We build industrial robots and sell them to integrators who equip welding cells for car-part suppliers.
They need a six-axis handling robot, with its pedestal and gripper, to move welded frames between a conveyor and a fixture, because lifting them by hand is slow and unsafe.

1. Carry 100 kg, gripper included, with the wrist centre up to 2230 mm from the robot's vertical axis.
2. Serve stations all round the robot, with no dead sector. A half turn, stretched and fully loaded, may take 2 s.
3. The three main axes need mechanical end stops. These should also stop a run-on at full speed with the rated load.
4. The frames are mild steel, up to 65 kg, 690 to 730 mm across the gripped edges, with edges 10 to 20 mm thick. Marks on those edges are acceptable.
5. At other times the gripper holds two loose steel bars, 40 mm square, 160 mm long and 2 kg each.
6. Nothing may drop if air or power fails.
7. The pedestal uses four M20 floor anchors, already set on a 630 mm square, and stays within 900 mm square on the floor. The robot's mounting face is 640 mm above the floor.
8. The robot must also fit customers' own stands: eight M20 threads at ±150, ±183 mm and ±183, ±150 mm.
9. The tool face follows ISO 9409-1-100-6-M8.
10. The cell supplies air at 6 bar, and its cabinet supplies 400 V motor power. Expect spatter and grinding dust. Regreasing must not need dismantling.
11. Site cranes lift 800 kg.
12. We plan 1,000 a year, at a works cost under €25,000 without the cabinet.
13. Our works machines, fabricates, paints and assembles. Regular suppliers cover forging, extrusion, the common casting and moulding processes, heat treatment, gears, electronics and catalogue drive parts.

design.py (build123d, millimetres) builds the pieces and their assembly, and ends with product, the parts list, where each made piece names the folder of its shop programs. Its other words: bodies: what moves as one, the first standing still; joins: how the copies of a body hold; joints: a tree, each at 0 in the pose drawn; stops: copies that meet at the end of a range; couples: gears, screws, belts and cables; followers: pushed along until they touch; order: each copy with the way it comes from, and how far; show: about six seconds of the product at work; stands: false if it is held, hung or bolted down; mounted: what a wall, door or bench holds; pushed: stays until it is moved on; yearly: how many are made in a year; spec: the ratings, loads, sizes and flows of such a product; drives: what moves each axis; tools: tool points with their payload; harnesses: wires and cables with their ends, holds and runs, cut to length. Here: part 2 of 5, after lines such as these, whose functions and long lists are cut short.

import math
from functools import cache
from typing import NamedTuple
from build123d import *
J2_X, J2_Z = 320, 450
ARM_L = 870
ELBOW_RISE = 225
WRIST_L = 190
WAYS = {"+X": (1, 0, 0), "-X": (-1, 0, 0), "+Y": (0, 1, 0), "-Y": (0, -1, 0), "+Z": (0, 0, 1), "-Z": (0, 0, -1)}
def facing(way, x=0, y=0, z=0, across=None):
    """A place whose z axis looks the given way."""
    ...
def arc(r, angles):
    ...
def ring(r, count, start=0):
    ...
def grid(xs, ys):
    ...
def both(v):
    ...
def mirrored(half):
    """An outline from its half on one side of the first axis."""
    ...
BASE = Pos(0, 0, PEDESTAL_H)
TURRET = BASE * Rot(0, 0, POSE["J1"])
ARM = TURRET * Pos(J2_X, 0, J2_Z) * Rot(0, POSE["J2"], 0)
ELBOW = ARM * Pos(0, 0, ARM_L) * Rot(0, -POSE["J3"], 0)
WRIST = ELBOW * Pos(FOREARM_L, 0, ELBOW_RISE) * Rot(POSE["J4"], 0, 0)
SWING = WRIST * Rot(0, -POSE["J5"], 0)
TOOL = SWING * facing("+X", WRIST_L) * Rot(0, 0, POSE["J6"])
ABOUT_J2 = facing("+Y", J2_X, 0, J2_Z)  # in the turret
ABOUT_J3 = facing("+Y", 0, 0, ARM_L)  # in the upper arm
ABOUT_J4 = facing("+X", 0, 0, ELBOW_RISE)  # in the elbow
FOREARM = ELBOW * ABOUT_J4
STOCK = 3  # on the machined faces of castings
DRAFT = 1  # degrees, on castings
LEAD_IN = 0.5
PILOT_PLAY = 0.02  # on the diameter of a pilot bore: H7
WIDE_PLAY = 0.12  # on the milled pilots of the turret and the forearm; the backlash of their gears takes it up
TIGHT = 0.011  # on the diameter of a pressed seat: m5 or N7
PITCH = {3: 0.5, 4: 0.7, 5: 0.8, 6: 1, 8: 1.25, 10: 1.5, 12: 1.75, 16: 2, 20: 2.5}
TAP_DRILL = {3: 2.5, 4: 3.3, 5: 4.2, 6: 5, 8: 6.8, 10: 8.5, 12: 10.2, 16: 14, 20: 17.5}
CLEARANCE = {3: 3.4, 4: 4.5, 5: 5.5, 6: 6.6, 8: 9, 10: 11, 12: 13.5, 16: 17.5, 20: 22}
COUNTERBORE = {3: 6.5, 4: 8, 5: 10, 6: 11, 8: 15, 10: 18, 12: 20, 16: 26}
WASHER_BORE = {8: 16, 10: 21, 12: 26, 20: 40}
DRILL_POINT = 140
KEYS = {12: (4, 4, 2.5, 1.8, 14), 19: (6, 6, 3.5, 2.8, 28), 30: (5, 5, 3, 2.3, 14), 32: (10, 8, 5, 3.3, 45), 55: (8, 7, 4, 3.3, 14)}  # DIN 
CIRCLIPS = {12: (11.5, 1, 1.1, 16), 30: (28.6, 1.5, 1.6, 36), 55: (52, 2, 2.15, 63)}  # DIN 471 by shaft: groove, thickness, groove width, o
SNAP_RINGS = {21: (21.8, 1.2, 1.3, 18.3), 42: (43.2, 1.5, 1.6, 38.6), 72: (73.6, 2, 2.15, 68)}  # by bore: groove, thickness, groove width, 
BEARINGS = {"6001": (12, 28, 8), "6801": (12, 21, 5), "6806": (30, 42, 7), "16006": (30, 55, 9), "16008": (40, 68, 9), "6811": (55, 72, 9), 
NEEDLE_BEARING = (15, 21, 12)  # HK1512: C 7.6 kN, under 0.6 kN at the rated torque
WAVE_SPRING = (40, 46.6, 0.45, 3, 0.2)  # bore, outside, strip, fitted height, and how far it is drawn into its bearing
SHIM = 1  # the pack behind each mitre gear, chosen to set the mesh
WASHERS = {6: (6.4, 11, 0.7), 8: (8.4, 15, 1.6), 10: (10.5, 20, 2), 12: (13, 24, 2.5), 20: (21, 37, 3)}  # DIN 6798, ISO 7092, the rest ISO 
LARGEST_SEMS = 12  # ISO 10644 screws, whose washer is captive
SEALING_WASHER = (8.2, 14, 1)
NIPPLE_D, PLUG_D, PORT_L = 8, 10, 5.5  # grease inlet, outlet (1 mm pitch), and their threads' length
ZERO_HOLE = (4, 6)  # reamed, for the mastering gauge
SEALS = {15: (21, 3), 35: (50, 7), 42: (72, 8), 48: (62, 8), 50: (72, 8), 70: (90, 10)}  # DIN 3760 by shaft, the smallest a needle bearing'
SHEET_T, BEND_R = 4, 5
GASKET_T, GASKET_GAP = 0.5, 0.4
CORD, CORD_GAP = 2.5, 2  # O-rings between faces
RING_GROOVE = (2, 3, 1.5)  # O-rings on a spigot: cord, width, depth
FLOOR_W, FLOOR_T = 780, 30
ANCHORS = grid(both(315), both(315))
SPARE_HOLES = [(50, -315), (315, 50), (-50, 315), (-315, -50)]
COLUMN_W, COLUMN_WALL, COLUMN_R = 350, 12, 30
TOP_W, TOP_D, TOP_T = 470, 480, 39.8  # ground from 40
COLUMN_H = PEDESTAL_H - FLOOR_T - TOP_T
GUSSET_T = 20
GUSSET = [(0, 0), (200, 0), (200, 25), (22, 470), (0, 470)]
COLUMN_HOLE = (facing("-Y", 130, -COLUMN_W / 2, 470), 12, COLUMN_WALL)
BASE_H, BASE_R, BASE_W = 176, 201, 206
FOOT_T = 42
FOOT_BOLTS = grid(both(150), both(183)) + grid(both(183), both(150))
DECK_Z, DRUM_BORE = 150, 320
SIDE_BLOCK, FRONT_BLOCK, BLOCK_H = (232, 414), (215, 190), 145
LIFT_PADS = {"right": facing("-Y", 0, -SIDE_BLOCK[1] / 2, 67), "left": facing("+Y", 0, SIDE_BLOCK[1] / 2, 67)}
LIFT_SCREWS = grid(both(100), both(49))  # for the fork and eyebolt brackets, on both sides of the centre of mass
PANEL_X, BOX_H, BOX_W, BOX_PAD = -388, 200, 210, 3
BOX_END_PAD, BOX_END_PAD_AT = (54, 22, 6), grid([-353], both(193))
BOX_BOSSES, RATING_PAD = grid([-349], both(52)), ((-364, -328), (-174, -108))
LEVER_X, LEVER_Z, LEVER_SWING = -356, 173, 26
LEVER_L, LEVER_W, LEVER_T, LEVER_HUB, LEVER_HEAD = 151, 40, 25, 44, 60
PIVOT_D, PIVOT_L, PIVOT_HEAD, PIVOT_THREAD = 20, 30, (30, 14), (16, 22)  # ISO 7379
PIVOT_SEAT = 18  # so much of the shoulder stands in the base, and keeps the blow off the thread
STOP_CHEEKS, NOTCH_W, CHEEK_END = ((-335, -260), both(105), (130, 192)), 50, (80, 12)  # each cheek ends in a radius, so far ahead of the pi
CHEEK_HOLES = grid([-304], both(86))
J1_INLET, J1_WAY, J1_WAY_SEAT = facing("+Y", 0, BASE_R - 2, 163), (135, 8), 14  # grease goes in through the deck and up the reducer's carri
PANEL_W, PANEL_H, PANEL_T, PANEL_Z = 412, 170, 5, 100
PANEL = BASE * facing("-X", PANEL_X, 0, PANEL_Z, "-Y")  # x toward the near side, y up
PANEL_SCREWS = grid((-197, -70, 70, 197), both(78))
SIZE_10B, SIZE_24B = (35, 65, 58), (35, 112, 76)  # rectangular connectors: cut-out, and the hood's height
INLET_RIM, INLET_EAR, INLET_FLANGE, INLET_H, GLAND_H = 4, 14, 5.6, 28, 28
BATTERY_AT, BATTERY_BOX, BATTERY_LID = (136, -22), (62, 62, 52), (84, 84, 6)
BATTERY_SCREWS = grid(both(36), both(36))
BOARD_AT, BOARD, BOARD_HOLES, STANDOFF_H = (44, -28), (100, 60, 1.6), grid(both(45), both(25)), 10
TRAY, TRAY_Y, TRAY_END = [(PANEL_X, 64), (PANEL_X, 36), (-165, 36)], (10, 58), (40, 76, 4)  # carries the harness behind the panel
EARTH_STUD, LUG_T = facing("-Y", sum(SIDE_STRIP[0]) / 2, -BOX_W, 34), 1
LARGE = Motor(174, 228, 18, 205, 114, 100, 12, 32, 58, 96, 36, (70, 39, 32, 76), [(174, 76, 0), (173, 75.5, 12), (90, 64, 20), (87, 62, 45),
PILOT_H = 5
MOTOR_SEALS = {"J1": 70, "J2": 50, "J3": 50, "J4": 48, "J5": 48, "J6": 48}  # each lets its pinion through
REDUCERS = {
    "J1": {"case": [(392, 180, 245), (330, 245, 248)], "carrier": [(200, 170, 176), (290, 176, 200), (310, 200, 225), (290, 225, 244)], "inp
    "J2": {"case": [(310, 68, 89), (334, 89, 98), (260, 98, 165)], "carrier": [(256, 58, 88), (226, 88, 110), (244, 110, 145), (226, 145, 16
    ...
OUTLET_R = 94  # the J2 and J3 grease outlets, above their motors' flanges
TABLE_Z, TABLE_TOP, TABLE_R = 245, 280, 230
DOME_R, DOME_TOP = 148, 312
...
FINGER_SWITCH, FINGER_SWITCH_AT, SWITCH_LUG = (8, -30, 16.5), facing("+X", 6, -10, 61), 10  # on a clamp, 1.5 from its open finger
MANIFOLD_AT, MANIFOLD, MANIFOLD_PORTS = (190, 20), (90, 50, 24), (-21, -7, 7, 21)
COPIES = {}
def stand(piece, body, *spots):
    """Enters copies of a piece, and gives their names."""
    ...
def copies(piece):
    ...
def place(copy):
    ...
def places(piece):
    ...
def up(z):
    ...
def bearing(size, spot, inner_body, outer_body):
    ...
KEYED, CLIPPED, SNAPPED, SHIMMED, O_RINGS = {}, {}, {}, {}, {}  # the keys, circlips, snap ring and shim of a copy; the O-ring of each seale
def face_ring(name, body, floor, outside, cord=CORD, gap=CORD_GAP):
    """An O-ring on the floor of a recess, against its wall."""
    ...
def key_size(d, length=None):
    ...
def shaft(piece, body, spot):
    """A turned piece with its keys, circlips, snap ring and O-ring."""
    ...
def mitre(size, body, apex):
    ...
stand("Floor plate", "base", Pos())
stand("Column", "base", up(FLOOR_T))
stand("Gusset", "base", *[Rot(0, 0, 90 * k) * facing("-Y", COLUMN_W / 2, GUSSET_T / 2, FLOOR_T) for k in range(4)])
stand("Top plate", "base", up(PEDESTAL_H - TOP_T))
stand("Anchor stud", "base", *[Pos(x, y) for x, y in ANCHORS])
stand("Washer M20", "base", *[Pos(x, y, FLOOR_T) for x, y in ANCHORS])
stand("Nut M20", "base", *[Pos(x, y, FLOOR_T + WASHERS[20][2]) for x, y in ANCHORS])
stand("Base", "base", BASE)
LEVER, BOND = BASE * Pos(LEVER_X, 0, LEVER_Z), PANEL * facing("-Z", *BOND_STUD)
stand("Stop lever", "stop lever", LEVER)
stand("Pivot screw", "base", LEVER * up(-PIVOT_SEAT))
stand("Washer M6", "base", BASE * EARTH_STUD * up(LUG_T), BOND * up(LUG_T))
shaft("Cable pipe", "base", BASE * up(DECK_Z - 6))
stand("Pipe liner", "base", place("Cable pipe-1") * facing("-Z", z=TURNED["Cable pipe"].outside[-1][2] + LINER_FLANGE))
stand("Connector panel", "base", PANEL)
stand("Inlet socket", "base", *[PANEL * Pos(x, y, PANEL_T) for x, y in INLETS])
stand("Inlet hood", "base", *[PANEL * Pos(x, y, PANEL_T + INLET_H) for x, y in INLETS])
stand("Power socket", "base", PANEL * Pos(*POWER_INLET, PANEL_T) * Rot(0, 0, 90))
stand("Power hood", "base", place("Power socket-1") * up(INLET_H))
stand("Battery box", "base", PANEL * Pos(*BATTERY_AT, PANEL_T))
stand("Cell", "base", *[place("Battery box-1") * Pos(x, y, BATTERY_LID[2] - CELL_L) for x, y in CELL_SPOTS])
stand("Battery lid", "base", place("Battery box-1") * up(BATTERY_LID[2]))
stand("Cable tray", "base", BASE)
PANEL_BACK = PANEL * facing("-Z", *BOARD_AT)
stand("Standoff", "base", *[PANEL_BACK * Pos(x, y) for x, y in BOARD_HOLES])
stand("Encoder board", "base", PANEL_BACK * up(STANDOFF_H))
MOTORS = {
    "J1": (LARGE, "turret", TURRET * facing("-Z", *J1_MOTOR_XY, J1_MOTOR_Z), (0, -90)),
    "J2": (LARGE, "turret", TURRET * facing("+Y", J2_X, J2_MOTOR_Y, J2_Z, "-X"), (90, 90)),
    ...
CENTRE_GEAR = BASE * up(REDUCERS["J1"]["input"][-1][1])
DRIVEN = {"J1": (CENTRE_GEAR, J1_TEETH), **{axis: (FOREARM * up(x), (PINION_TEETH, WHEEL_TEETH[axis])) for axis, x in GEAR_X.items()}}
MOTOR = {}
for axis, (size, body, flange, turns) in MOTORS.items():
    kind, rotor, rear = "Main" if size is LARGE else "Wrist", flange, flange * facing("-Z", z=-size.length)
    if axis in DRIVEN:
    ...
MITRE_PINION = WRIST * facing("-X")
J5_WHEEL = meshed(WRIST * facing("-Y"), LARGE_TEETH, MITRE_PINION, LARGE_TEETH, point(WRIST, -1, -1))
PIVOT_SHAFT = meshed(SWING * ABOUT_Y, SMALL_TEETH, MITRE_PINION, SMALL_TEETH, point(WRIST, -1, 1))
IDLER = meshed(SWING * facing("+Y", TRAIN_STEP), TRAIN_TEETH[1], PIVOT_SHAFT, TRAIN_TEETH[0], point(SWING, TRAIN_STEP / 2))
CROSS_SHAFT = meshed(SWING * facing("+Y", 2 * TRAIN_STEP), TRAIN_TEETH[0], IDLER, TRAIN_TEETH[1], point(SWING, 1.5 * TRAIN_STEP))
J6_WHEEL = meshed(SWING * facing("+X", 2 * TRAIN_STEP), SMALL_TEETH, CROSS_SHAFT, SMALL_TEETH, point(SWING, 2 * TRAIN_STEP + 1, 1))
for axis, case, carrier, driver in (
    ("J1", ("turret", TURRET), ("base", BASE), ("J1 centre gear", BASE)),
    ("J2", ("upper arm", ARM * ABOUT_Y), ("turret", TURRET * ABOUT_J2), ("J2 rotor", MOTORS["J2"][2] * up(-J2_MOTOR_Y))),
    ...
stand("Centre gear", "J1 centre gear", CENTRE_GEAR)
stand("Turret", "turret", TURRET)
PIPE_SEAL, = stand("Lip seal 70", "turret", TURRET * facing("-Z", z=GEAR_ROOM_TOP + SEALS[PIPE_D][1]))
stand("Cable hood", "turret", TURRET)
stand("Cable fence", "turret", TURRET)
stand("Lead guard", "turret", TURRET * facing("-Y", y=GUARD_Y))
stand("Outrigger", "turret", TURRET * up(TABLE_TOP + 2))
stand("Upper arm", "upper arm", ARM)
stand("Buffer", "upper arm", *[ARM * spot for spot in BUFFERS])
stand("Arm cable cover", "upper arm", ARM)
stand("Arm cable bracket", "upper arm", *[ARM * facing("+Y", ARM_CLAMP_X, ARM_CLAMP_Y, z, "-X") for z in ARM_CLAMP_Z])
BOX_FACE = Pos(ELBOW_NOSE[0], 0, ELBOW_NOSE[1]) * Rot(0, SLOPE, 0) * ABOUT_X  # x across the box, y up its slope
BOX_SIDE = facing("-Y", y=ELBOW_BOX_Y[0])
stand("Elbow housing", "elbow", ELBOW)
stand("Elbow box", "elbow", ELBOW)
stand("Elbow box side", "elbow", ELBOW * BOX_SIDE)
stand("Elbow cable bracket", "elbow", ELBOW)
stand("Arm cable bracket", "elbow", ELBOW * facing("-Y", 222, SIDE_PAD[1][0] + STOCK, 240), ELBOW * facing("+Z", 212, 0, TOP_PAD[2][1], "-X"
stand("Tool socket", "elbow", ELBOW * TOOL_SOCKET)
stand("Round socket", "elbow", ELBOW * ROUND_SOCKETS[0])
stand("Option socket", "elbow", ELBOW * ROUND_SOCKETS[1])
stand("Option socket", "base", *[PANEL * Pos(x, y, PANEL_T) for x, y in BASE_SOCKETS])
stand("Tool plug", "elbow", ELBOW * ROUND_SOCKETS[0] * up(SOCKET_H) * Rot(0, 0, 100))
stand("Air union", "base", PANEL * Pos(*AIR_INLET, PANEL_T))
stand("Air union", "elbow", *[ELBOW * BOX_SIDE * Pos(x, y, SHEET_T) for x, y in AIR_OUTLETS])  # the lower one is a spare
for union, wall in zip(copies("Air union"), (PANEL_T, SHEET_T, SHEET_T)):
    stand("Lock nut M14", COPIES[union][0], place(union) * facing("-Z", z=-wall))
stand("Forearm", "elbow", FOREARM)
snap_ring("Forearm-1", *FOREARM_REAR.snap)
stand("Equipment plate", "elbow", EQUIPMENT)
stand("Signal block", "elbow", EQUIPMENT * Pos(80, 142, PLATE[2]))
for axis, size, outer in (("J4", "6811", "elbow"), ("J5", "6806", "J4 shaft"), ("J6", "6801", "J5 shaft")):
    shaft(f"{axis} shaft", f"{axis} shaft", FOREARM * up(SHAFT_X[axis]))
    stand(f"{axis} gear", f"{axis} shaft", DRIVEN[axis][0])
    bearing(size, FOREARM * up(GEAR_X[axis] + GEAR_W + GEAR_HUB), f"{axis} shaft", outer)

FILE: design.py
for axis in ("J5", "J6"):
    stand(f"{axis} coupling", f"{axis} shaft", FOREARM * up(SPLIT_X - COUPLING_L / 2))
    shaft(f"{axis} wrist shaft", f"{axis} shaft", FOREARM * up(SPLIT_X))

# Wrist
MITRE_BACK, SMALL_BACK = MITRES["Large"][5] + SHIM, MITRES["Small"][5] + SHIM
stand("Wrist body", "wrist", WRIST)
bearing("6906", MITRE_PINION * up(MITRE_BACK), "J5 shaft", "wrist")
bearing("16006", FOREARM * up(REDUCERS["J4"]["carrier"][-1][2]), "J5 shaft", "wrist")
stand("Wave spring", "wrist", MITRE_PINION * up(MITRE_BACK - WAVE_SPRING[3]))
stand("Needle bearing", "J5 shaft", MITRE_PINION * up(SMALL_BACK))
bearing("6801", FOREARM * up(SPLIT_X + COUPLING_L / 2 + NOSE), "J6 shaft", "J5 shaft")  # lifts the whirling speed to 4700 rpm; the shaft runs at 3125
bearing("16008", WRIST * facing("-Y", y=TONGUE_Y), "swing", "wrist")  # 6.2 kN under the rated side moment
WRIST_SEALS = {  # with their lips toward the mitre room: round the J5 shaft, inside it, and at the barrel's end
    "neck": stand(f"Lip seal {NECK_SEAL}", "wrist", WRIST * facing("+X", NECK_SEAL_X - SEALS[NECK_SEAL][1]))[0],
    "shaft": stand(f"Lip seal {NEEDLE_BEARING[0]}", "J5 shaft", place("J5 wrist shaft-1") * up(TURNED["J5 wrist shaft"].inside[3][1]))[0],
    "barrel": stand(f"Lip seal {CARTRIDGE_D}", "wrist", WRIST * facing("-Y", y=BARREL_Y))[0],
}
mitre("Large", "J5 shaft", MITRE_PINION)
mitre("Large", "J5 input", J5_WHEEL)
mitre("Small", "J6 shaft", MITRE_PINION)
stand("Swing housing", "swing", SWING)
for body, spot, x in (("J6 pivot shaft", PIVOT_SHAFT, 0), ("J6 cross shaft", CROSS_SHAFT, 2 * TRAIN_STEP)):
    shaft("Cartridge", "swing", SWING * facing("+Y", x, SMALL_BACK))
    shaft("Cartridge shaft", body, spot * up(SMALL_BACK - TURNED["Cartridge shaft"].outside[0][2]))
    mitre("Small", body, spot)
    stand("Train gear", body, spot * up(TRAIN_FLOOR + 1))
    bearing("6001", spot * up(SMALL_BACK), body, "swing")
    bearing("6001", spot * up(TRAIN_FLOOR + 1 - BEARINGS["6001"][2]), body, "swing")
mitre("Small", "J6 input", J6_WHEEL)
shaft("Idler stud", "swing", SWING * facing("+Y", TRAIN_STEP, TRAIN_FLOOR - 16))
stand("Idler gear", "J6 idler", IDLER * up(TRAIN_Y[0]))
bearing("6001", IDLER * up(TRAIN_Y[0] + 2), "swing", "J6 idler")
stand("Wrist cover", "swing", SWING * facing("-Y", y=REDUCERS["J5"]["case"][1][1]))
stand("Side gasket", "swing", SWING * facing("+Y", y=SIDE_ARM_Y[1]))
stand("Side cover", "swing", place("Side gasket-1") * up(GASKET_GAP))
stand("Hose clip", "swing", place("Side cover-1") * Pos(*CLIP_AT, SIDE_COVER_T))
stand("Buffer", "wrist", *[WRIST * spot for spot in WRIST_BUFFERS])
DRESS = WRIST * facing("+Y", DRESS_X, DRESS_Y)
stand("Valve plate", "wrist", DRESS)
stand("Valve block", "wrist", DRESS * up(DRESS_PLATE[2]))
stand("Tool flange", "tool", TOOL * up(-FLANGE_T))

# Gripper
stand("Centring ring", "tool", TOOL * up(REDUCERS["J6"]["carrier"][-1][2] - WRIST_L))
stand("Dowel", "tool", TOOL * Pos(*DOWEL_AT, -FLANGE_T))
stand("Gripper beam", "tool", TOOL)
stand("Spacer block", "tool", TOOL * FIXED_PLATE * up(BEAM_T - CROSS_Z))
stand("Riser block", "tool", TOOL * Pos(RISER_X, 0, BEAM_T))
stand("Fixed cross plate", "tool", TOOL * FIXED_PLATE)
stand("Moving cross plate", "jaw slide", TOOL * MOVING_PLATE)
stand("Jaw", "tool", *[TOOL * FIXED_PLATE * Pos(0, y, CROSS_T) for y in both(JAW_Y)])
stand("Jaw", "jaw slide", *[TOOL * MOVING_PLATE * Pos(0, y, CROSS_T) for y in both(JAW_Y)])
stand("Rail", "tool", TOOL * up(BEAM_T))
stand("Carriage", "jaw slide", TOOL * Pos(CARRIAGE_X, 0, BEAM_T))
stand("Cylinder barrel", "tool", TOOL * up(CYLINDER_Z))
stand("Cylinder rod", "jaw slide", TOOL * up(CYLINDER_Z))
stand("Floating joint", "jaw slide", TOOL * up(CYLINDER_Z))
stand("Rest post", "tool", *[TOOL * Pos(x, y, BEAM_T) for x, y in POSTS])
stand("Rest pad", "tool", *[TOOL * Pos(x, y, BEAM_T + POST[2]) for x, y in POSTS])
for k, spot in enumerate(CLAMPS):
    middle = TOOL * spot * Pos(0, -CLAMP_PLATE[2] - CLAMP_BODY[1] / 2, CLAMP_Z)
    stand("Clamp plate", "tool", TOOL * spot * facing("-Y"))
    stand("Clamp body", "tool", middle)
    stand("Finger switch", "tool", middle * FINGER_SWITCH_AT)
    for side, turn in (("upper", 0), ("lower", 180)):
        stand("Clamp slide", f"{side} finger {k + 1}", middle * Rot(turn, 0, 0))
        stand("Finger", f"{side} finger {k + 1}", middle * Pos(CLAMP_BODY[0] / 2 + 1 + FINGER[1][0] * (turn > 0), -6 - FINGER_T / 2) * Rot(0, turn, 0))
stand("Lock nut M8", "tool", *[spot * facing("-Z") for spot in places("Finger switch")])  # each keeps its switch's gap
stand("Sensor bracket", "tool", TOOL * facing("-Y", SENSOR_X, -BEAM[1][1]))
stand("Proximity switch", "tool", place("Sensor bracket-1") * Pos(0, SENSOR_Z, SENSOR_BRACKET[2]))  # faces the bar that the left clamp holds
stand("Lock nut M12", "tool", place("Proximity switch-1"), place("Proximity switch-1") * facing("-Z", z=-SENSOR_BRACKET[2]))
stand("Tool manifold", "tool", TOOL * facing("-Z", *MANIFOLD_AT))


# ================================================================ screwed seams
class Seam(NamedTuple):
    face: Location  # on the tapped face, z toward the heads
    spots: list
    d: int
    length: float
    grip: float  # from the face to under the heads
    through: list
    into: str
    sink: float  # counterbore above the heads' seat
    thick: float  # of a wall that is tapped right through
    washer: float
    pitch: float
    screws: list
    washers: list


# All screws are class 10.9 or better, and go in with thread locker. On the A356-T6 links they carry captive hardened washers, and are tightened to
# 20 kN (M8), 36 kN (M10) and 55 kN (M12): under 180 MPa on the casting, and friction for 1.2 times each joint's peak torque or more.
# The screws of the motor caps and of the battery box and its lid take a cyanoacrylate grade made for plastics instead: the usual one would crack those mouldings.
SEAMS = {}


def seam(name, face, spots, d, length, grip, through, into, sink=0, thick=0, washed=False, pitch=None, piece=None):
    body, washer = COPIES[into][0], WASHERS[d][2] if washed else 0
    washers = stand(f"Washer M{d}", body, *[face * Pos(x, y, grip) for x, y in spots]) if washed and d > LARGEST_SEMS else []
    screws = stand(piece or f"{'Sems screw' if washed and not washers else 'Screw'} M{d}x{length}", body, *[face * Pos(x, y, grip + washer) for x, y in spots]) if piece != "own" else []
    SEAMS[name] = Seam(face, spots, d, length, grip + washer, through, into, sink, thick, washer, pitch or PITCH[d], screws, washers)


def beside_motor(r, spread):
    return arc(r, [90 * k + a for k in range(4) for a in (-spread, 0, spread)])


ONE = [(0, 0)]
seam("feet", BASE, FOOT_BOLTS, 20, 70, FOOT_T - 2, ["Base-1"], "Top plate-1", sink=3, thick=TOP_T, washed=True)
seam("J1 carrier", BASE * facing("-Z", z=BASE_H), arc(124, (*range(15, 330, 30), 342)), 16, 45, 24, ["Base-1"], "J1 reducer carrier-1", sink=3)  # one screw off the pitch brings the grease way over its port
seam("cable pipe", BASE * facing("-Z", z=DECK_Z + 2), ring(42.5, 4, 45), 5, 16, 8, ["Cable pipe-1"], "Base-1")
seam("panel", PANEL, PANEL_SCREWS, 6, 16, PANEL_T, ["Connector panel-1"], "Base-1")
seam("earth", BASE * EARTH_STUD, ONE, 6, 10, LUG_T + WASHERS[6][2], [], "Base-1")
seam("bond", BOND, ONE, 6, 10, LUG_T + WASHERS[6][2], [], "Connector panel-1", thick=PANEL_T)
seam("stop lever", place("Pivot screw-1"), ONE, *PIVOT_THREAD, 0, [], "Base-1", thick=PIVOT_THREAD[1], piece="own")
for side, pad in LIFT_PADS.items():
    seam(f"{side} lifting bracket", BASE * pad, LIFT_SCREWS, 12, 24, 0, [], "Base-1", piece="own")  # the brackets come off once the robot is bolted down
seam("box roof", BASE * up(BOX_H), [(x + u, y) for x, y in BOX_END_PAD_AT for u in both(14)] + BOX_BOSSES, 8, 10, 0, [], "Base-1", piece="own")  # spare, for options
seam("cheeks", BASE * up(STOP_CHEEKS[2][1]), CHEEK_HOLES, 8, 10, 0, [], "Base-1", piece="own")  # spare
seam("cover", BASE * EARTH_STUD, grid([0], (50, 110)), 8, 8, 0, [], "Base-1", piece="own")  # spare
for k, (socket, (_, length, _)) in enumerate((("Inlet socket-1", SIZE_10B), ("Inlet socket-2", SIZE_10B), ("Power socket-1", SIZE_24B)), 1):
    seam(f"inlet {k}", place(socket), grid(both(16), both(length / 2 + 9)), 4, 10, INLET_FLANGE, [socket], "Connector panel-1", thick=PANEL_T)
seam("battery box", place("Battery box-1"), BATTERY_SCREWS, 4, 10, BATTERY_LID[2], ["Battery box-1"], "Connector panel-1", thick=PANEL_T)
seam("battery lid", place("Battery lid-1"), grid([0], both(35)), 4, 10, 5, ["Battery lid-1"], "Battery box-1", thick=BATTERY_LID[2])
seam("standoffs", PANEL_BACK * facing("-Z"), BOARD_HOLES, 3, 8, PANEL_T, ["Connector panel-1"], "Standoff-1")
seam("board", place("Encoder board-1"), BOARD_HOLES, 3, 6, BOARD[2], [], "Standoff-1")
seam("cable tray", BASE * facing("+X", PANEL_X, sum(TRAY_Y) / 2, 57), grid(both(13), [0]), 4, 8, SHEET_T, ["Cable tray-1"], "Connector panel-1", thick=PANEL_T)
seam("centre gear", CENTRE_GEAR, ring(48, 6), 6, 25, 13, ["Centre gear-1"], "J1 reducer input-1", sink=7)
seam("J1 case", TURRET * up(TABLE_Z), arc(177, (*range(54, 175, 20), 278, 298, 318)), 16, 45, 18, ["Turret-1"], "J1 reducer case-1", sink=18)
seam("cable hood", TURRET * up(DOME_TOP), grid((-120, -75), [14]), 6, 12, SHEET_T, ["Cable hood-1"], "Turret-1")
seam("cable fence", TURRET * up(DOME_TOP), grid((-85, -43), [58]), 6, 12, SHEET_T, ["Cable fence-1"], "Turret-1")
seam("lead guard", place("Lead guard-1"), GUARD_SCREWS, 6, 12, SHEET_T, ["Lead guard-1"], "Turret-1")
seam("outrigger", place("Outrigger-1"), grid(both(40), [210]), 6, 16, SHEET_T, ["Outrigger-1"], "Turret-1")
seam("J2 carrier", TURRET * facing("-Y", J2_X, 58, J2_Z), beside_motor(113, 20), 12, 50, 58 - J2_MOTOR_Y, ["Turret-1"], "J2 reducer carrier-1")
seam("J2 case", ARM * facing("+Y", y=98), ring(143, 16, 11.25), 12, 100, 78, ["Upper arm-1"], "J2 reducer case-1", sink=36, thick=30, washed=True)
seam("J3 case", ELBOW * facing("-Y", y=66), beside_motor(118, 22), 10, 75, 66 - J3_MOTOR_Y, ["Elbow housing-1"], "J3 reducer case-1", thick=28, washed=True)
seam("J3 carrier", ARM * ABOUT_J3 * up(150), ring(76, 12), 12, 50, 28, ["Upper arm-1"], "J3 reducer carrier-1", sink=7, washed=True)
seam("arm cover", ARM * facing("+Y", y=ARM_CLAMP_Y, across="+Z"), grid(ARM_COVER_SCREWS, ARM_COVER_X), 6, 12, SHEET_T, ["Arm cable cover-1"], "Upper arm-1")
for k, link in enumerate(("Upper arm-1", "Upper arm-1", "Elbow housing-1", "Elbow housing-1"), 1):
    seam(f"arm bracket {k}", place(f"Arm cable bracket-{k}"), grid([-6], both(14)), 6, 12, SHEET_T, [f"Arm cable bracket-{k}"], link)
for axis, (size, body, flange, _) in MOTORS.items():
    parts, (cap_d, cap_r, cap_h) = MOTOR[axis], size.cap_screw
    seam(f"{axis} motor", flange * facing("-Z"), ring(size.bolt_r, 4, 45), size.bolt, 35 if size is LARGE else 20, size.flange, [parts["stator"]], "Turret-1" if body == "turret" else "Elbow housing-1")
    seam(f"{axis} cap", place(parts["cap"]), ring(cap_r, 4, 45), cap_d, 25 if size is LARGE else 16, cap_h, [parts["cap"]], parts["stator"])
    if axis in DRIVEN:
        shaft_end = place(parts["rotor"]) * up(size.shaft_l)
        seam(f"{axis} pinion", shaft_end, ONE, 8, 25 if size is LARGE else 20, round((place(parts["washer"]).position - shaft_end.position).length) + SEALING_WASHER[2], [], parts["rotor"])
seam("forearm", FOREARM * up(FOREARM_X), ring(104, 12, 15), 10, 40, 15, ["Forearm-1"], "Elbow housing-1", sink=15, washed=True)
seam("elbow box", ELBOW * BOX_FACE * up(-SHEET_T), grid((-160, -90), [-187]), 6, 12, SHEET_T, ["Elbow box-1"], "Elbow housing-1", thick=13)
seam("box side", place("Elbow box side-1"), [BOX_POST], 6, 16, SHEET_T, ["Elbow box side-1"], "Elbow housing-1")
seam("elbow bracket", ELBOW * facing("+Y", sum(ELBOW_BRACKET_X) / 2, ELBOW_BRACKET[0][0], 84), grid(both(18), [0]), 6, 12, SHEET_T, ["Elbow cable bracket-1"], "Elbow housing-1")
seam("tool socket", place("Tool socket-1"), grid(both(33), both(15)), 3, 8, 5, ["Tool socket-1"], "Elbow box-1", thick=SHEET_T)
for k, socket in enumerate(("Round socket-1", *copies("Option socket")), 1):
    seam(f"round socket {k}", place(socket), ring(17, 2, 45), 3, 6, 3, [socket], "Elbow box-1" if k < 3 else "Connector panel-1", thick=SHEET_T if k < 3 else PANEL_T)
seam("equipment plate", FOREARM * facing("+Y", y=PLATE_Y, across="-X"), grid(both(22), PLATE_PADS), 8, 20, PLATE[2], ["Equipment plate-1"], "Forearm-1")
seam("signal block", place("Signal block-1"), grid(both(50), [0]), 5, 25, 16, ["Signal block-1"], "Equipment plate-1", thick=PLATE[2])
seam("J4 case", FOREARM * up(FOREARM_END), ring(83.5, 16, 11.25), 6, 30, 18, ["J4 reducer case-1"], "Forearm-1")
seam("J4 carrier", WRIST * facing("+X", WRIST_BACK), arc(64, [s * 90 + a for s in (1, -1) for a in range(-42, 43, 14)]), 8, 35, WRIST_FLANGE_X - WRIST_BACK, ["Wrist body-1"], "J4 reducer carrier-1", washed=True)
seam("J5 carrier", WRIST * facing("+Y", y=-41), arc(60, range(-120, 121, 24)), 8, 25, 11, ["Wrist body-1"], "J5 reducer carrier-1", sink=11, washed=True)  # the fork swings aside for a straight driver
seam("J5 case", SWING * facing("-Y", y=FORK_Y[0]), COVER_SCREWS, 6, 55, 42.5, ["Wrist cover-1", "J5 reducer case-1"], "Swing housing-1", sink=6.5, thick=FORK_Y[1] - FORK_Y[0])
for k in (0, 1):
    seam(f"cartridge {k + 1}", SWING * facing("+Y", 2 * k * TRAIN_STEP, TRAIN_FLOOR), ring(25.5, 4, 45), 4, 12, 5, [f"Cartridge-{k + 1}"], "Swing housing-1")
seam("side cover", place("Side gasket-1"), [(-44, 0)] + grid((-14, 34, 80, 126), both(42)), 5, 16, SIDE_COVER_T + GASKET_GAP, ["Side gasket-1", "Side cover-1"], "Swing housing-1")
seam("hose clip", place("Side gasket-1"), [CLIP_AT], 5, 16, CLIP_T + SIDE_COVER_T + GASKET_GAP, ["Side gasket-1", "Side cover-1", "Hose clip-1"], "Swing housing-1")
seam("J6 case", SWING * facing("+X", HEAD_TOP), arc(77.5, [a for a in range(15, 360, 30) if 30 < a < 330]), 6, 35, 22, ["J6 reducer case-1"], "Swing housing-1")
seam("tool flange", place("Tool flange-1"), arc(54, [60 * k + a for k in range(6) for a in (16, 44)]), 6, 20, 11, ["Tool flange-1"], "J6 reducer carrier-1", sink=7)  # the heads stay inside the flange's step
seam("valve plate", DRESS, grid([0], both(16)), 6, 12, 2, ["Valve plate-1"], "Wrist body-1", sink=6)
seam("valve block", place("Valve block-1"), grid([0], both(46)), 5, 16, 8, ["Valve block-1"], "Valve plate-1", thick=DRESS_PLATE[2])
DOME_T = DOME_TOP - GEAR_ROOM_TOP
HUB_FACES, HUB_HOLE_X = {"J2": (ARM * facing("+Y", y=192), 22), "J3": (ARM * ABOUT_J3 * up(184), 24)}, 36  # with their walls

for name, (face, wall) in HUB_FACES.items():  # the casting is clamped through these and the grease inlets; they are plugged for good
    seam(f"{name} tooling hole", face * Pos(HUB_HOLE_X, 0), ONE, PLUG_D, PORT_L, 0, [], "Upper arm-1", thick=wall, pitch=1, piece="Grease plug")
HUB_INLETS = {name: (face * Pos(-HUB_HOLE_X, 0), "Upper arm-1", wall) for name, (face, wall) in HUB_FACES.items()}
for name, inlet, outlet in (  # each port: face, housing, wall. The gearing lies between the two, and the outlet's plug comes out while grease is pumped in
    ("J1", (BASE * J1_INLET, "Base-1", 0), (TURRET * Pos(30, -100, DOME_TOP), "Turret-1", DOME_T)),
    ("J2", HUB_INLETS["J2"], (TURRET * facing("-Y", J2_X, J2_MOTOR_Y, J2_Z + OUTLET_R), "Turret-1", 28)),
    ("J3", HUB_INLETS["J3"], (ELBOW * facing("-Y", 0, J3_MOTOR_Y, OUTLET_R), "Elbow housing-1", 40)),
    ("gearbox", (ELBOW * facing("+Y", 225, GEARBOX_R + 2, ELBOW_RISE), "Elbow housing-1", 38), (ELBOW * facing("-X", GEARBOX_X - 5, 26, 166), "Elbow housing-1", 26)),
    ("J4", *[(FOREARM * facing(side, x, 0, 818), "J4 reducer case-1", 6) for side, x in (("-X", -77), ("+X", 77))]),
    ("J5", (place("Wrist cover-1") * up(29), "Wrist cover-1", 17), (WRIST * Pos(0, 8, BARREL_R + 0.5), "Wrist body-1", 13)),
    ("J6", (place("Side cover-1") * Pos(TRAIN_STEP * 1.5, 24, SIDE_COVER_T), "Side cover-1", SIDE_COVER_T), (SWING * Rot(30, 0, 0) * Pos(148, 0, 84), "J6 reducer case-1", 13)),
):
    seam(f"{name} grease inlet", inlet[0], ONE, NIPPLE_D, PORT_L, 0, [], inlet[1], thick=inlet[2], piece="Grease nipple")
    seam(f"{name} grease outlet", outlet[0], ONE, PLUG_D, PORT_L, 0, [], outlet[1], thick=outlet[2], pitch=1, piece="Grease plug")
seam("beam", TOOL, arc(FLANGE_PCD / 2, (60, 120, 240, 300)), 8, 30, 16, ["Gripper beam-1"], "Tool flange-1", sink=9, thick=FLANGE_T)  # beside the cylinder, so that the gripper comes off whole
seam("flange spare", TOOL, ring(FLANGE_PCD / 2, 2), 8, FLANGE_T, 0, [], "Tool flange-1", thick=FLANGE_T, piece="own")
seam("riser", place("Riser block-1"), RISER_SCREWS, 10, 70, CROSS_Z + CROSS_T - BEAM_T, ["Riser block-1", "Fixed cross plate-1"], "Gripper beam-1", thick=BEAM_T)
seam("fixed plate", place("Spacer block-1"), SPACER_SCREWS, 10, 70, CROSS_Z + CROSS_T - BEAM_T, ["Spacer block-1", "Fixed cross plate-1"], "Gripper beam-1", thick=BEAM_T)
seam("rail", place("Rail-1"), RAIL_SCREWS, 5, 20, 9, ["Rail-1"], "Gripper beam-1", sink=9)
seam("carriage", TOOL * Pos(CARRIAGE_X, 0, CROSS_Z), CARRIAGE_SCREWS, 6, 30, CROSS_T, ["Moving cross plate-1"], "Carriage-1")
seam("cylinder", TOOL * up(BEAM_T), CYLINDER_FEET, 8, 35, 22, ["Cylinder barrel-1"], "Gripper beam-1", thick=BEAM_T)
seam("rod end", place("Moving cross plate-1") * facing("+X", CROSS_PLATE[2][0], 0, CROSS_T / 2), ONE, 12, 18, 0, [], "Moving cross plate-1", pitch=1.25, piece="own")
for k in range(1, 5):
    seam(f"jaw {k}", place(f"Jaw-{k}") * facing("-Z"), grid(both(12), [0]), 8, 35, CROSS_T, ["Fixed cross plate-1" if k < 3 else "Moving cross plate-1"], f"Jaw-{k}")
    seam(f"finger {k}", place(f"Finger-{k}") * facing("-Y", FINGER[1][0] / 2, FINGER_T / 2, 48), grid([0], both(9)), 5, 25, FINGER_T, [f"Finger-{k}"], f"Clamp slide-{k}", thick=12)
for k in (1, 2):
    seam(f"post {k}", place(f"Rest post-{k}") * facing("-Z"), grid(both(12), [0]), 8, 40, BEAM_T, ["Gripper beam-1"], f"Rest post-{k}")
    seam(f"pad {k}", place(f"Rest pad-{k}"), grid(both(10), [0]), 6, 30, 20, [f"Rest pad-{k}"], f"Rest post-{k}", sink=8)
    seam(f"clamp plate {k}", place(f"Clamp plate-{k}"), grid(both(11), [11]), 6, 20, CLAMP_PLATE[2], [f"Clamp plate-{k}"], "Gripper beam-1")
    seam(f"clamp {k}", place(f"Clamp plate-{k}") * Pos(-6, CLAMP_Z, CLAMP_PLATE[2]), grid([0], both(36)), 5, 35, 27, [f"Clamp body-{k}"], f"Clamp plate-{k}", sink=8, thick=CLAMP_PLATE[2])
seam("sensor bracket", place("Sensor bracket-1"), grid([0], (7, 18)), 5, 16, SENSOR_BRACKET[2], ["Sensor bracket-1"], "Gripper beam-1")
seam("sensor bracket tab", place("Sensor bracket-1"), [(SENSOR_TAB[1] / 2 - SENSOR_TAB[0], SENSOR_TAB[1] / 2)], 6, 16, SENSOR_BRACKET[2], ["Sensor bracket-1"], "Gripper beam-1")
seam("edge spare", TOOL * facing("-Y", -115, -BEAM[1][1]), grid([0], (7, 18)), 5, 10, 0, [], "Gripper beam-1", piece="own")
seam("manifold", place("Tool manifold-1"), grid(both(38), [0]), 5, 35, MANIFOLD[2], ["Tool manifold-1"], "Gripper beam-1")
CLAMPED = {}  # by hold of the arm's harness: the clamp's two halves and its cover plate
for hold, bracket, seat, size in (
    ("tray", "Cable tray-1", "tray", 35), ("hood rear", "Cable hood-1", "hood rear", 28), ("table", "Outrigger-1", "table", 28), ("outrigger", "Outrigger-1", "outrigger", 28),
    ("arm low", "Arm cable bracket-1", "bracket", 28), ("arm high", "Arm cable bracket-2", "bracket", 28), ("elbow", "Elbow cable bracket-1", "elbow", 28), ("top", "Arm cable bracket-4", "bracket", 27),
):
    body, face, kind = COPIES[bracket][0], place(bracket) * CLAMP_SEATS[seat], HARNESS_CLAMPS[size][1]
    _, height, between, screw = CLAMP_GROUPS[kind]
    CLAMPED[hold] = stand(f"Harness clamp {size}", body, *[face * facing(side, z=height / 2) for side in ("-Z", "+Z")]) + stand(f"Harness clamp cover {kind}", body, face * up(height))
    seam(f"harness clamp, {hold}", face, grid([0], both(between / 2)), 6, screw, height + CLAMP_COVER_T, CLAMPED[hold], bracket, thick=SHEET_T)


def seams_of(piece):
    """(name, seam, its face in the piece's coordinates, whether the piece is the tapped one)."""
    copy = f"{piece}-1"
    return [(name, s, place(copy).inverse() * s.face, s.into == copy) for name, s in SEAMS.items() if copy in (*s.through, s.into)]


def counterbore(s):
    return (WASHER_BORE if s.washer else COUNTERBORE)[s.d]


def core_d(s):
    return TAP_DRILL[s.d] if s.pitch == PITCH[s.d] else round(s.d - s.pitch, 1)


def thread_depth(s):
    return s.thick or math.ceil(s.length - s.grip + 2 * PITCH[s.d])


def drill_depth(s):
    return math.ceil(thread_depth(s) + 2 * PITCH[s.d])


# ================================================================ machined faces of the castings
class Seat(NamedTuple):
    """A round cut: its floor, diameter and depth, and the diameter that is open already."""
    name: str
    floor: Location
    d: float
    depth: float
    cored: float = 0
    fit: bool = False


class Flat(NamedTuple):
    """A rectangular cut with round corners."""
    name: str
    floor: Location
    w: float
    h: float
    depth: float = STOCK + 1
    r: float = 10


def pilot(name, floor, d, depth, cored=0):
    """The bore for a bought unit's spigot."""
    return Seat(name, floor, d + PILOT_PLAY, depth, cored, True)


def motor_seats(axis, link, cored):
    size, flange = MOTORS[axis][0], link.inverse() * MOTORS[axis][2]
    d, width = SEALS[MOTOR_SEALS[axis]]
    return [pilot(f"{axis} motor pilot", flange * facing("-Z", z=PILOT_H + 1), size.pilot, PILOT_H + 1, cored),
            Seat(f"{axis} seal bore", flange * facing("-Z", z=PILOT_H + 2 + width), d, width + 1, cored, True)]


CUTS = {
    "Base": [
        Flat("sole", facing("-Z", -42), 560, 450, r=26),
        Seat("pipe flange seat", facing("-Z", z=DECK_Z + 2), 104, 3, 64),
        Seat("reducer face", up(BASE_H), 410, STOCK + 1, 64),
        pilot("reducer pilot", up(BASE_H - 7), 200, 7, 64),
        Seat("pipe bore", up(DECK_Z - 1), PIPE_LAND + 0.5, 20, 64),
        Flat("panel face", facing("-X", PANEL_X, 0, 106), 470, 240, r=26),
        Flat("side strip", EARTH_STUD * Pos(0, 53), 56, 170),
        Seat("lever seat", Pos(LEVER_X, 0, LEVER_Z), LEVER_HUB + 2, STOCK + 1),
        Seat("pivot seat", Pos(LEVER_X, 0, LEVER_Z - PIVOT_SEAT), PIVOT_D, PIVOT_SEAT, 0, True),
        Seat("grease way's O-ring seat", Pos(0, J1_WAY[0], BASE_H - RING_GROOVE[2]), J1_WAY_SEAT, RING_GROOVE[2]),
        Seat("grease inlet's face", J1_INLET, 20, STOCK + 1),
        *[Flat("lifting pad", pad, SIDE_BLOCK[0] + 10, 170, STOCK + 1.5, 26) for pad in LIFT_PADS.values()],
    ],
    "Turret": [
        Seat("table face", facing("-Z", z=TABLE_Z), 400, STOCK + 1, 2 * GEAR_ROOM_R),
        Seat("reducer pilot", facing("-Z", z=TABLE_Z + 6), 330 + WIDE_PLAY, 6, 2 * GEAR_ROOM_R, True),
        Seat("room for the end screw", facing("-Z", *J1_MOTOR_XY, PINION_FLOOR + 1), 17, PINION_FLOOR - TABLE_Z - 5),
        Seat("J1 motor face", Pos(*J1_MOTOR_XY, J1_MOTOR_Z), 240, STOCK + 1, PINION_ROOM),
        *motor_seats("J1", TURRET, PINION_ROOM),
        Seat("seal bore", TURRET.inverse() * place(PIPE_SEAL), *SEALS[PIPE_D], 76, True),
        Flat("outrigger pad", Pos(0, 210, TABLE_TOP + 2), 130, 44),
        Seat("J2 motor face", facing("-Y", J2_X, J2_MOTOR_Y, J2_Z), 248, STOCK + 1, 66),
        *motor_seats("J2", TURRET, 64),
        Flat("guard pad", facing("-Y", -66, GUARD_Y, 315), 100, 50),
        Seat("shoulder rim", ABOUT_J2 * up(SHOULDER_Y), 2 * SHOULDER_R + 4, STOCK + 1, 306),
        Seat("room for the case", ABOUT_J2 * up(66), 314, SHOULDER_Y - 66, 248),
        pilot("carrier pilot", ABOUT_J2 * up(58), 256, 8, 66),
        Seat("O-ring seat", ABOUT_J2 * up(58 - CORD_GAP), 205, CORD_GAP, 66),  # it also gathers the grease for the outlet
    ],
    "Upper arm": [
        Seat("shoulder face", facing("-Y", y=98), 344, 2 * STOCK + 1, 254),
        pilot("case pilot", facing("-Y", y=167), 260, 69, 250),
        Seat("elbow face", facing("-Y", 0, 95, ARM_L), 282, STOCK + 1, 194),
        pilot("carrier pilot", facing("-Y", 0, 150, ARM_L), 200, 55, 104),
        Seat("O-ring seat", facing("-Y", 0, 150 + CORD_GAP, ARM_L), 130, CORD_GAP, 104),
        *[Flat("bracket pad", facing("+Y", ARM_CLAMP_X, ARM_CLAMP_Y, z), 60, 70) for z in ARM_CLAMP_Z],
        *[Flat("cover pad", facing("+Y", x, ARM_CLAMP_Y, sum(ARM_COVER_Z) / 2), 36, 150) for x in ARM_COVER_X],
    ],
    "Elbow housing": [
        Seat("J3 motor face", facing("-Y", y=J3_MOTOR_Y), 258, STOCK + 1, 66),
        *motor_seats("J3", ELBOW, 66),
        Seat("hub rim", facing("+Y", y=ELBOW_Y), 2 * ELBOW_R + 4, STOCK + 1, 246),
        pilot("case pilot", facing("+Y", y=66), 254, ELBOW_Y - 66, 204),
        Seat("O-ring seat", facing("+Y", y=66 - CORD_GAP), 215, CORD_GAP, 200),
        Seat("box post", BOX_SIDE * Pos(BOX_POST), 26, STOCK + 1),
        Flat("bracket pad", facing("+Y", sum(ELBOW_BRACKET_X) / 2, ELBOW_BRACKET[0][0], 86), 80, 54),
        Flat("side pad", facing("-Y", sum(SIDE_PAD[0]) / 2, SIDE_PAD[1][0] + STOCK, sum(SIDE_PAD[2]) / 2), 70, 120),
        Flat("top pad", facing("+Y", sum(TOP_PAD[0]) / 2, TOP_PAD[1][0] - 3, TOP_PAD[2][1] + 10), 70, 20, 60, 9.5),
        Seat("grease boss", facing("+Y", 225, GEARBOX_R + 2, ELBOW_RISE), 30, STOCK + 1),
        Seat("forearm face", ABOUT_J4 * up(FOREARM_X), 250, STOCK + 3, GEARBOX_BORE - 2 * STOCK),
        Seat("forearm O-ring seat", ABOUT_J4 * up(FOREARM_X - CORD_GAP), 183, CORD_GAP, GEARBOX_BORE - 2 * STOCK),
        Seat("gear room", ABOUT_J4 * up(GEARBOX_FLOOR + 1), GEARBOX_BORE, FOREARM_X - CORD_GAP - GEARBOX_FLOOR - 1, GEARBOX_BORE - 2 * STOCK, True),
        Flat("upper motor face", facing("-X", GEARBOX_X, 5, 264), 220, 148, STOCK + 3),
        Flat("lower motor face", facing("-X", GEARBOX_X, -50.5, 177.5), 109, 80, STOCK + 3),
        *[cut for axis in GEAR_X for cut in (
            Seat(f"{axis} pinion way", ELBOW.inverse() * MOTORS[axis][2] * facing("-Z", z=GEARBOX_FLOOR + 2 - GEARBOX_X), 50, GEARBOX_FLOOR + 2 - GEARBOX_X),
            *motor_seats(axis, ELBOW, 50))],
    ],
    "Forearm": [Flat("plate pad", facing("+Y", 0, PLATE_Y, z), 90, 50) for z in PLATE_PADS],
    "Wrist body": [
        Seat("flange face", facing("-X", WRIST_BACK), 180, STOCK + 2, 36),
        pilot("carrier pilot", facing("-X", WRIST_BACK + 6), 90, 6, 36),
        Seat("shaft way", facing("-X", MITRE_ROOM[0][0] + 1), 42, MITRE_ROOM[0][0] - WRIST_BACK - 4, 36),
        pilot("front bearing seat", facing("-X", WAVE_SPRING[3] - MITRE_BACK), BEARINGS["6906"][1], WAVE_SPRING[3] - WRIST_BACK - MITRE_BACK - 6, 42),
        Seat("neck seal bore", facing("-X", NECK_SEAL_X), SEALS[NECK_SEAL][0], NECK_SEAL_X - WRIST_BACK - 6, BEARINGS["6906"][1], True),
        pilot("rear bearing seat", facing("-X", WRIST_BACK + 16), BEARINGS["16006"][1], 10, SEALS[NECK_SEAL][0]),
        Seat("cheek face", facing("-Y", y=-TONGUE_Y), 184, STOCK + 2, 60),
        pilot("J5 carrier pilot", facing("-Y", y=-41), 140, 3, 60),
        Flat("O-ring seat", facing("-Y", -8.5, -41 + CORD_GAP), 95, 74, CORD_GAP, 14),
        Seat("barrel face", facing("+Y", y=BARREL_Y), 104, STOCK + 2, 56),
        Seat("barrel seal bore", facing("+Y", y=TONGUE_Y), *SEALS[CARTRIDGE_D], 56, True),
        Seat("support bearing seat", facing("+Y", y=TONGUE_Y - 9), 68 - TIGHT, 9, 56, True),
        Flat("valve pad", facing("+Y", DRESS_X, DRESS_Y), 84, 80, 5),
        *[Flat("screw land", facing(side, WRIST_FLANGE_X + 10, 0, z), 20, 176, WRIST_FLANGE_R - NECK_H + 1, 9.5) for side, z in (("+Z", NECK_H + 0.3), ("-Z", -NECK_H - 0.3))],
    ],

    "Swing housing": [
        Seat("fork face", facing("-Y", y=FORK_Y[0]), 196, STOCK + 1, 150),
        pilot("case pilot", facing("-Y", y=FORK_Y[1] + STOCK + 1), 156, FORK_Y[1] + STOCK + 1 - FORK_Y[0], 148),
        Seat("boss face", facing("-Y", y=BOSS_Y), 2 * SIDE_ARM_R + 2, BOSS_Y - RIB_Y + 1, CARTRIDGE_D),
        Flat("cover face", facing("+Y", 46, SIDE_ARM_Y[1]), 240, 140, r=26),
        Flat("gear room", facing("+Y", TRAIN_STEP, TRAIN_FLOOR), *TRAIN_ROOM[:2], SIDE_ARM_Y[1] - TRAIN_FLOOR, TRAIN_ROOM[2]),
        Seat("pivot cartridge bore", facing("+Y", y=RIB_Y - 2), CARTRIDGE_D, TRAIN_FLOOR - RIB_Y + 2, 0, True),
        Seat("cross cartridge bore", facing("+Y", 2 * TRAIN_STEP, 6), CARTRIDGE_D, TRAIN_FLOOR - 6, 0, True),
        Seat("stud hole", facing("+Y", TRAIN_STEP, TRAIN_FLOOR - 18), 12, 18, 0, True),
        Seat("J6 reducer face", facing("+X", HEAD_TOP), 172, SIDE_ARM_TOP - HEAD_TOP + 1),
        pilot("J6 reducer pilot", facing("+X", HEAD_TOP - 7), 130, 7),
        Seat("mitre room", facing("+X", 2 * TRAIN_STEP + 4), 44, HEAD_TOP - 10 - 2 * TRAIN_STEP),
    ],
}
FOREARM_FRONT = Turned([], [(140 + PILOT_PLAY, 766, FOREARM_END)])
FORK_BACK = Seat("inner face of the fork", facing("+Y", y=FORK_Y[1]), 2 * FORK_R + 2, STOCK + 1, 156)

# With an axis at zero, the two pins of the mastering gauge go into a hole on each side of its joint
J5_GAUGE = Rot(0, -35, 0)
ZERO_HOLES = {
    "Base": [facing("+Y", 0, SIDE_BLOCK[1] / 2, 120)],
    "Turret": [facing("+Y", 0, TABLE_R + 0.1, 268), facing("-Z", J2_X, 62, J2_Z - SHOULDER_R - 1)],
    "Upper arm": [facing("-Z", 0, 122, -168), facing("-X", -138, 122, ARM_L)],
    "Elbow housing": [facing("-X", -ELBOW_R, 50)],
    "Forearm": [facing("+Y", 0, 91.1, 777)],
    "Wrist body": [Pos(-176, 0, WRIST_FLANGE_R + 0.1), J5_GAUGE * Pos(0, -38, CHEEK_R + 0.1)],
    "Swing housing": [J5_GAUGE * Pos(0, -52, FORK_R), Pos(126, 0, 86.6)],
    "Tool flange": [facing("+Y", 0, FLANGE_D / 2 + 0.1, (FLANGE_T - FLANGE_STEP[1]) / 2)],
}


def cut_of(casting, name):
    return next(cut for cut in CUTS[casting] if cut.name == name)


# O-rings close each grease space inside its ring of screws
for name, casting, seat, *cord in (
    ("J1 way", "Base", "grease way's O-ring seat", *RING_GROOVE[::2]), ("J1 case", "Turret", "reducer pilot", 4, 3), ("J2 carrier", "Turret", "O-ring seat"), ("J2 case", "Upper arm", "case pilot"),
    ("J3 carrier", "Upper arm", "O-ring seat"), ("J3 case", "Elbow housing", "O-ring seat"), ("forearm", "Elbow housing", "forearm O-ring seat"),
    ("J4 carrier", "Wrist body", "carrier pilot"), ("J6 case", "Swing housing", "J6 reducer pilot"),
):
    body, link = COPIES[f"{casting}-1"]
    face_ring(name, body, link * cut_of(casting, seat).floor, int(cut_of(casting, seat).d), *cord)
face_ring("J4 case", "elbow", FOREARM * up(FOREARM_FRONT.inside[0][1]), int(FOREARM_FRONT.inside[0][0]))
face_ring("J5 case", "swing", place("Wrist cover-1") * facing("-Z", z=CORD_GAP), TURNED["Wrist cover"].inside[0][0])
O_RINGS["J5 carrier"], = stand("Cheek O-ring", "wrist", WRIST * cut_of("Wrist body", "O-ring seat").floor * up(CORD_GAP / 2))


# ================================================================ features
CUT = Mode.SUBTRACT


def outline(corners):
    """A sketch from corners (x, y) or (x, y, radius)."""
    turn = sum(a[0] * b[1] - a[1] * b[0] for a, b in zip(corners, corners[1:] + corners[:1]))
    with BuildSketch() as sketch:
        Polygon(*[c[:2] for c in corners[::1 if turn > 0 else -1]], align=None)
        for x, y, r in (c for c in corners if len(c) == 3 and c[2]):
            fillet(sketch.vertices().sort_by_distance((x, y, 0))[0], r)
    return sketch.sketch


def box_corners(w, h, r=0):
    return mirrored([(-w / 2, h / 2, r), (w / 2, h / 2, r)])


def octagon(flats, side):
    """A square with cut corners; side is what is left of each flat."""
    return mirrored([(-flats / 2, side / 2), (-side / 2, flats / 2), (side / 2, flats / 2), (flats / 2, side / 2)])


def prism(corners, axis, start, end, edge=0):
    """An outline in the other two coordinates, extruded along an axis, with rounded rims."""
    plane = {"X": Plane.YZ.offset(start), "Y": Plane.XZ.offset(-end), "Z": Plane.XY.offset(start)}[axis]
    with BuildPart() as part:
        extrude(plane * outline(corners), end - start)
        if edge:
            fillet([e for face in part.faces().filter_by(plane) for e in face.edges()], edge)
    return part.part


def block(xs, ys, zs, edge=0):
    with BuildPart() as part:
        with Locations((xs[0], ys[0], zs[0])):
            Box(xs[1] - xs[0], ys[1] - ys[0], zs[1] - zs[0], align=Align.MIN)
        if edge:
            fillet(part.edges(), edge)
    return part.part


def drafted(corners, axis, start, end, parting, edge=0, taper=DRAFT):
    """A prism with draft along its axis; it has its full size at the mould's parting, or at the end nearest to it."""
    middle = min(max(parting, start), end)
    plane = {"X": Plane.YZ.offset(middle), "Y": Plane.XZ.offset(-middle), "Z": Plane.XY.offset(middle)}[axis]
    face, along = (plane * outline(corners)).face(), Vector(WAYS[f"+{axis}"])
    with BuildPart() as part:
        for reach in {start - middle, end - middle} - {0}:
            extrude(face if face.normal_at().dot(along) * reach > 0 else -face, abs(reach), taper=taper)
        if edge:
            fillet([e for end_face in part.faces().filter_by(plane) for e in end_face.edges()], edge)
    return part.part


def boss(xs, ys, zs, pull, parting, edge):
    """A block with rounded edges, drafted along the pull."""
    us, vs, ends = {"Y": (xs, zs, ys), "Z": (xs, ys, zs)}[pull]
    r = edge + 1 + round((ends[1] - ends[0]) * math.tan(math.radians(DRAFT)))
    return drafted([(us[i], vs[k], r) for i, k in ((0, 0), (1, 0), (1, 1), (0, 1))], pull, *ends, parting, edge)


def leaned(shape, axis, start, end, pull, parting=0, edge=0):
    """A shape trimmed to two faces across an axis, each with draft both ways from the parting."""
    normal, reach = Vector(WAYS[f"+{axis}"]), 250
    lean = reach * math.tan(math.radians(DRAFT))
    plane = Plane(Vector(WAYS[f"+{pull}"]) * parting, x_dir=normal, z_dir=normal.cross(Vector(WAYS[f"+{pull}"])))
    with BuildPart() as part:
        extrude(plane * outline([(start, 0), (start + lean, reach), (end - lean, reach), (end, 0), (end - lean, -reach), (start + lean, -reach)]), 2 * reach, both=True)
        add(shape, mode=Mode.INTERSECT)
        if edge:
            rims = [e for face in part.faces().filter_by(GeomType.PLANE) if abs(face.normal_at().dot(normal)) > 0.99 for e in face.edges()]
            fillet([e for e in rims if rims.count(e) == 1], edge)
    return part.part


def cone(d, root, tip, about=Pos()):
    """A round boss with draft."""
    return revolved([(0, root), (d / 2, root), (d / 2 - abs(tip - root) * math.tan(math.radians(DRAFT)), tip), (0, tip)], about)


def revolved(corners, about=Pos()):
    """An outline of (radius, station), turned about the z axis of a place."""
    with BuildPart() as part:
        revolve(Plane.XZ * outline(corners), Axis.Z)
    return about * part.part


def rod(d, start, end, about=Pos(), edge=0):
    return revolved([(0, start), (d / 2, start, edge), (d / 2, end, edge), (0, end)], about)


def lofted(sections, ruled=False):
    """A solid through (corners, z) sections."""
    with BuildPart() as part:
        loft([Plane.XY.offset(z) * outline(corners) for corners, z in sections], ruled=ruled)
    return part.part


def half_section(outside, inside=(), teeth=(), flare=0):
    """The corners (radius, station) of a stepped piece, with a lead-in at every outside corner."""
    sharp = [(d / 2, z) for d, *ends in outside for z in ends] + [(d / 2, z) for d, *ends in inside for z in ends][::-1]
    if not inside or inside[-1][2] < outside[-1][2]:
        sharp[2 * len(outside):2 * len(outside)] = [(0, outside[-1][2]), (0, inside[-1][2] if inside else outside[0][1])]
    corners = []
    for a, b, c in zip(sharp[-1:] + sharp, sharp, sharp[1:] + sharp[:1]):
        if b[0] and min(math.dist(a, b), math.dist(b, c)) > 0.1 and (b[0] - a[0]) * (c[1] - b[1]) > (b[1] - a[1]) * (c[0] - b[0]):
            size = 0.2 if min(math.dist(a, b), math.dist(b, c)) <= 2 or teeth and 2 * b[0] == blank_d(*teeth) else LEAD_IN
            if flare and 2 * b[0] == inside[0][0]:
                size = flare
            corners += [tuple(round(p + (q - p) * size / math.dist(b, n), 3) for p, q in zip(b, n)) for n in (a, c)]
        else:
            corners.append(b)
    return corners


def blind_hole(spot, d, depth):
    """Drilled half a diameter deeper than it is used."""
    return revolved([(0, -depth - 0.8 * d), (d / 2, -depth - d / 2), (d / 2, 0), (0, 0)], spot)


def screw_holes(piece):
    """Cuts the piece's tapped holes, clearance holes, counterbores and gauge holes."""
    holes = [blind_hole(spot, *ZERO_HOLE) for spot in ZERO_HOLES.get(piece, [])]
    for _, s, face, tapped in seams_of(piece):
        r, core, seat = s.d / 2, core_d(s) / 2, s.grip - s.washer
        if tapped and s.thick:
            profile = [(0, -s.thick - 0.5), (r, -s.thick - 0.5), (r, 0), (0, 0)]
        elif tapped:
            tip = drill_depth(s) + core / math.tan(math.radians(DRILL_POINT / 2))
            profile = [(0, -tip), (core, -drill_depth(s)), (core, -thread_depth(s)), (r, -thread_depth(s)), (r, 0), (0, 0)]
        else:
            sunk = [(counterbore(s) / 2, seat), (counterbore(s) / 2, seat + s.sink)] if s.sink else []
            profile = [(0, 0), (CLEARANCE[s.d] / 2, 0), (CLEARANCE[s.d] / 2, seat), *sunk, (0, seat + s.sink)]
        hole = revolved(profile)
        holes += [face * Pos(x, y) * hole for x, y in s.spots]
    if holes:
        add(holes, mode=CUT)


def machined_faces(piece):
    """Cuts a casting's seats and flats; a seat that fits has a lead-in."""
    for cut in CUTS[piece]:
        if isinstance(cut, Flat):
            add(cut.floor * prism(box_corners(cut.w, cut.h, cut.r), "Z", 0, cut.depth), mode=CUT)
        else:
            mouth = [(cut.d / 2, cut.depth - LEAD_IN), (cut.d / 2 + LEAD_IN, cut.depth)] if cut.fit else [(cut.d / 2, cut.depth)]
            add(revolved([(0, 0), (cut.d / 2, 0), *mouth, (0, cut.depth)], cut.floor), mode=CUT)


def make_key(width, height, length):
    with BuildPart() as part:
        with BuildSketch():
            SlotOverall(length, width)
        extrude(amount=height)
    return part.part


def key_on_shaft(d, z, length=None):
    return facing("+X", d / 2 - KEYS[d][2], 0, z, "+Z") * make_key(*key_size(d, length))


def keyway(d, start, end):
    return block((0, d / 2 + KEYS[d][3]), both(KEYS[d][0] / 2), (start, end))


def groove(outside, root, start, end):
    return revolved([(root / 2, start), (outside / 2, start), (outside / 2, end), (root / 2, end)])


def circlip_groove(d, z, side):
    return groove(d + 2, CIRCLIPS[d][0], z, z + side * CIRCLIPS[d][2])


def snap_groove(d, z):
    return groove(SNAP_RINGS[d][0], d - 2, z - SNAP_RINGS[d][2], z)


def half_tooth(module, teeth, r):
    """Half the angle of a 20 degree involute tooth at a radius."""
    pressure = math.radians(20)
    roll = math.acos(min(module * teeth / 2 * math.cos(pressure) / r, 1))
    return math.degrees((math.pi / 2 - BACKLASH / module) / teeth + math.tan(pressure) - pressure - math.tan(roll) + roll)


def gear_outline(module, teeth):
    """A sketch of a spur gear; a tooth stands on the x axis."""
    radii = [module * (teeth / 2 + k) for k in (-1.25, -0.8, -0.4, 0, 0.5, 1)]
    flanks = [[arc(r, [360 * k / teeth - side * half_tooth(module, teeth, r)])[0] for r in radii[::side]] for k in range(teeth) for side in (1, -1)]
    edges = [e for a, b in zip(flanks, flanks[1:] + flanks[:1]) for e in (Edge.make_spline([Vector(p) for p in a]), Edge.make_line(a[-1], b[0]))]
    return Face(Wire(edges))


def toothed(t):
    """The tip diameter of a gear, and where its teeth start and end."""
    tip, start, end = next(step for step in t.outside if step[0] == blank_d(*t.teeth))
    return tip, t.neck[2] if t.neck else start, end


def turned(piece):
    """A turned piece with its teeth, keyway, keyseats and grooves."""
    t = TURNED[piece]
    with BuildPart() as part:
        revolve(Plane.XZ * outline(half_section(t.outside, t.inside, t.teeth, t.flare)), Axis.Z)
        if t.neck:
            add(groove(max(t.outside)[0] + 2, *t.neck), mode=CUT)
        if t.teeth:
            tip, start, end = toothed(t)
            rim = tip - 5 * t.teeth[0]
            add(groove(tip + 2, rim, start, end), mode=CUT)
            with BuildSketch(Plane.XY.offset(start)):
                add(gear_outline(*t.teeth))
                Circle(rim / 2, mode=CUT)
            extrude(amount=end - start)
        if t.keyway:
            add(keyway(*t.inside[0]), mode=CUT)
        for keyseat in t.keyseats:
            add(key_on_shaft(*keyseat), mode=CUT)
        if t.ring:
            _, width, depth = RING_GROOVE
            revolve(Plane.XZ * Pos(t.ring[0] / 2 + depth, t.ring[1]) * outline(box_corners(2 * depth, width)), Axis.Z, mode=CUT)
        for spot in t.grooves:
            add(circlip_groove(*spot), mode=CUT)
        if t.snap:
            add(snap_groove(*t.snap), mode=CUT)
        screw_holes(piece)
    return part.part


def folded(path):
    """The section of a folded sheet that lies to the left of a path."""
    legs = [(Vector(b) - Vector(a)).normalized() for a, b in zip(path, path[1:])]
    near, far = [], []
    for p, a, b in zip(path, legs[:1] + legs, legs + legs[-1:]):
        turn = a.cross(b).Z
        q = Vector(p) + Vector(-a.Y - b.Y, a.X + b.X) * (SHEET_T / (1 + a.dot(b)))
        near.append((*p, (BEND_R + SHEET_T * (turn > 0)) * bool(turn)))
        far.append((q.X, q.Y, (BEND_R + SHEET_T * (turn < 0)) * bool(turn)))
    return near + far[::-1]


def tie_slots(spot, width=TIE_SLOT[1]):
    """Cuts two slots along x, with a bridge between them for a cable tie."""
    slot = prism(box_corners(TIE_SLOT[0], width, 2), "Z", -12, 1)
    add([spot * Pos(0, y) * slot for y in both((TIE_BRIDGE + width) / 2)], mode=CUT)


# ================================================================ pedestal
def make_floor_plate():
    with BuildPart() as part:
        with BuildSketch():
            RectangleRounded(FLOOR_W, FLOOR_W, 10)
            with Locations(ANCHORS + SPARE_HOLES):
                Circle(CLEARANCE[20] / 2, mode=CUT)
        extrude(amount=FLOOR_T)
    return part.part


def make_column():
    with BuildPart() as part:
        with BuildSketch():
            RectangleRounded(COLUMN_W, COLUMN_W, COLUMN_R)
            offset(amount=-COLUMN_WALL, mode=CUT)
        extrude(amount=COLUMN_H)
        add(blind_hole(*COLUMN_HOLE), mode=CUT)
    return part.part


def make_gusset():
    with BuildPart() as part:
        extrude(outline(GUSSET), GUSSET_T)
    return part.part


def make_top_plate():
    with BuildPart() as part:
        with BuildSketch():
            RectangleRounded(TOP_W, TOP_D, 4)
            Circle(PIPE_BORE / 2, mode=CUT)  # vents the column
        extrude(amount=TOP_T)
        screw_holes("Top plate")
    return part.part
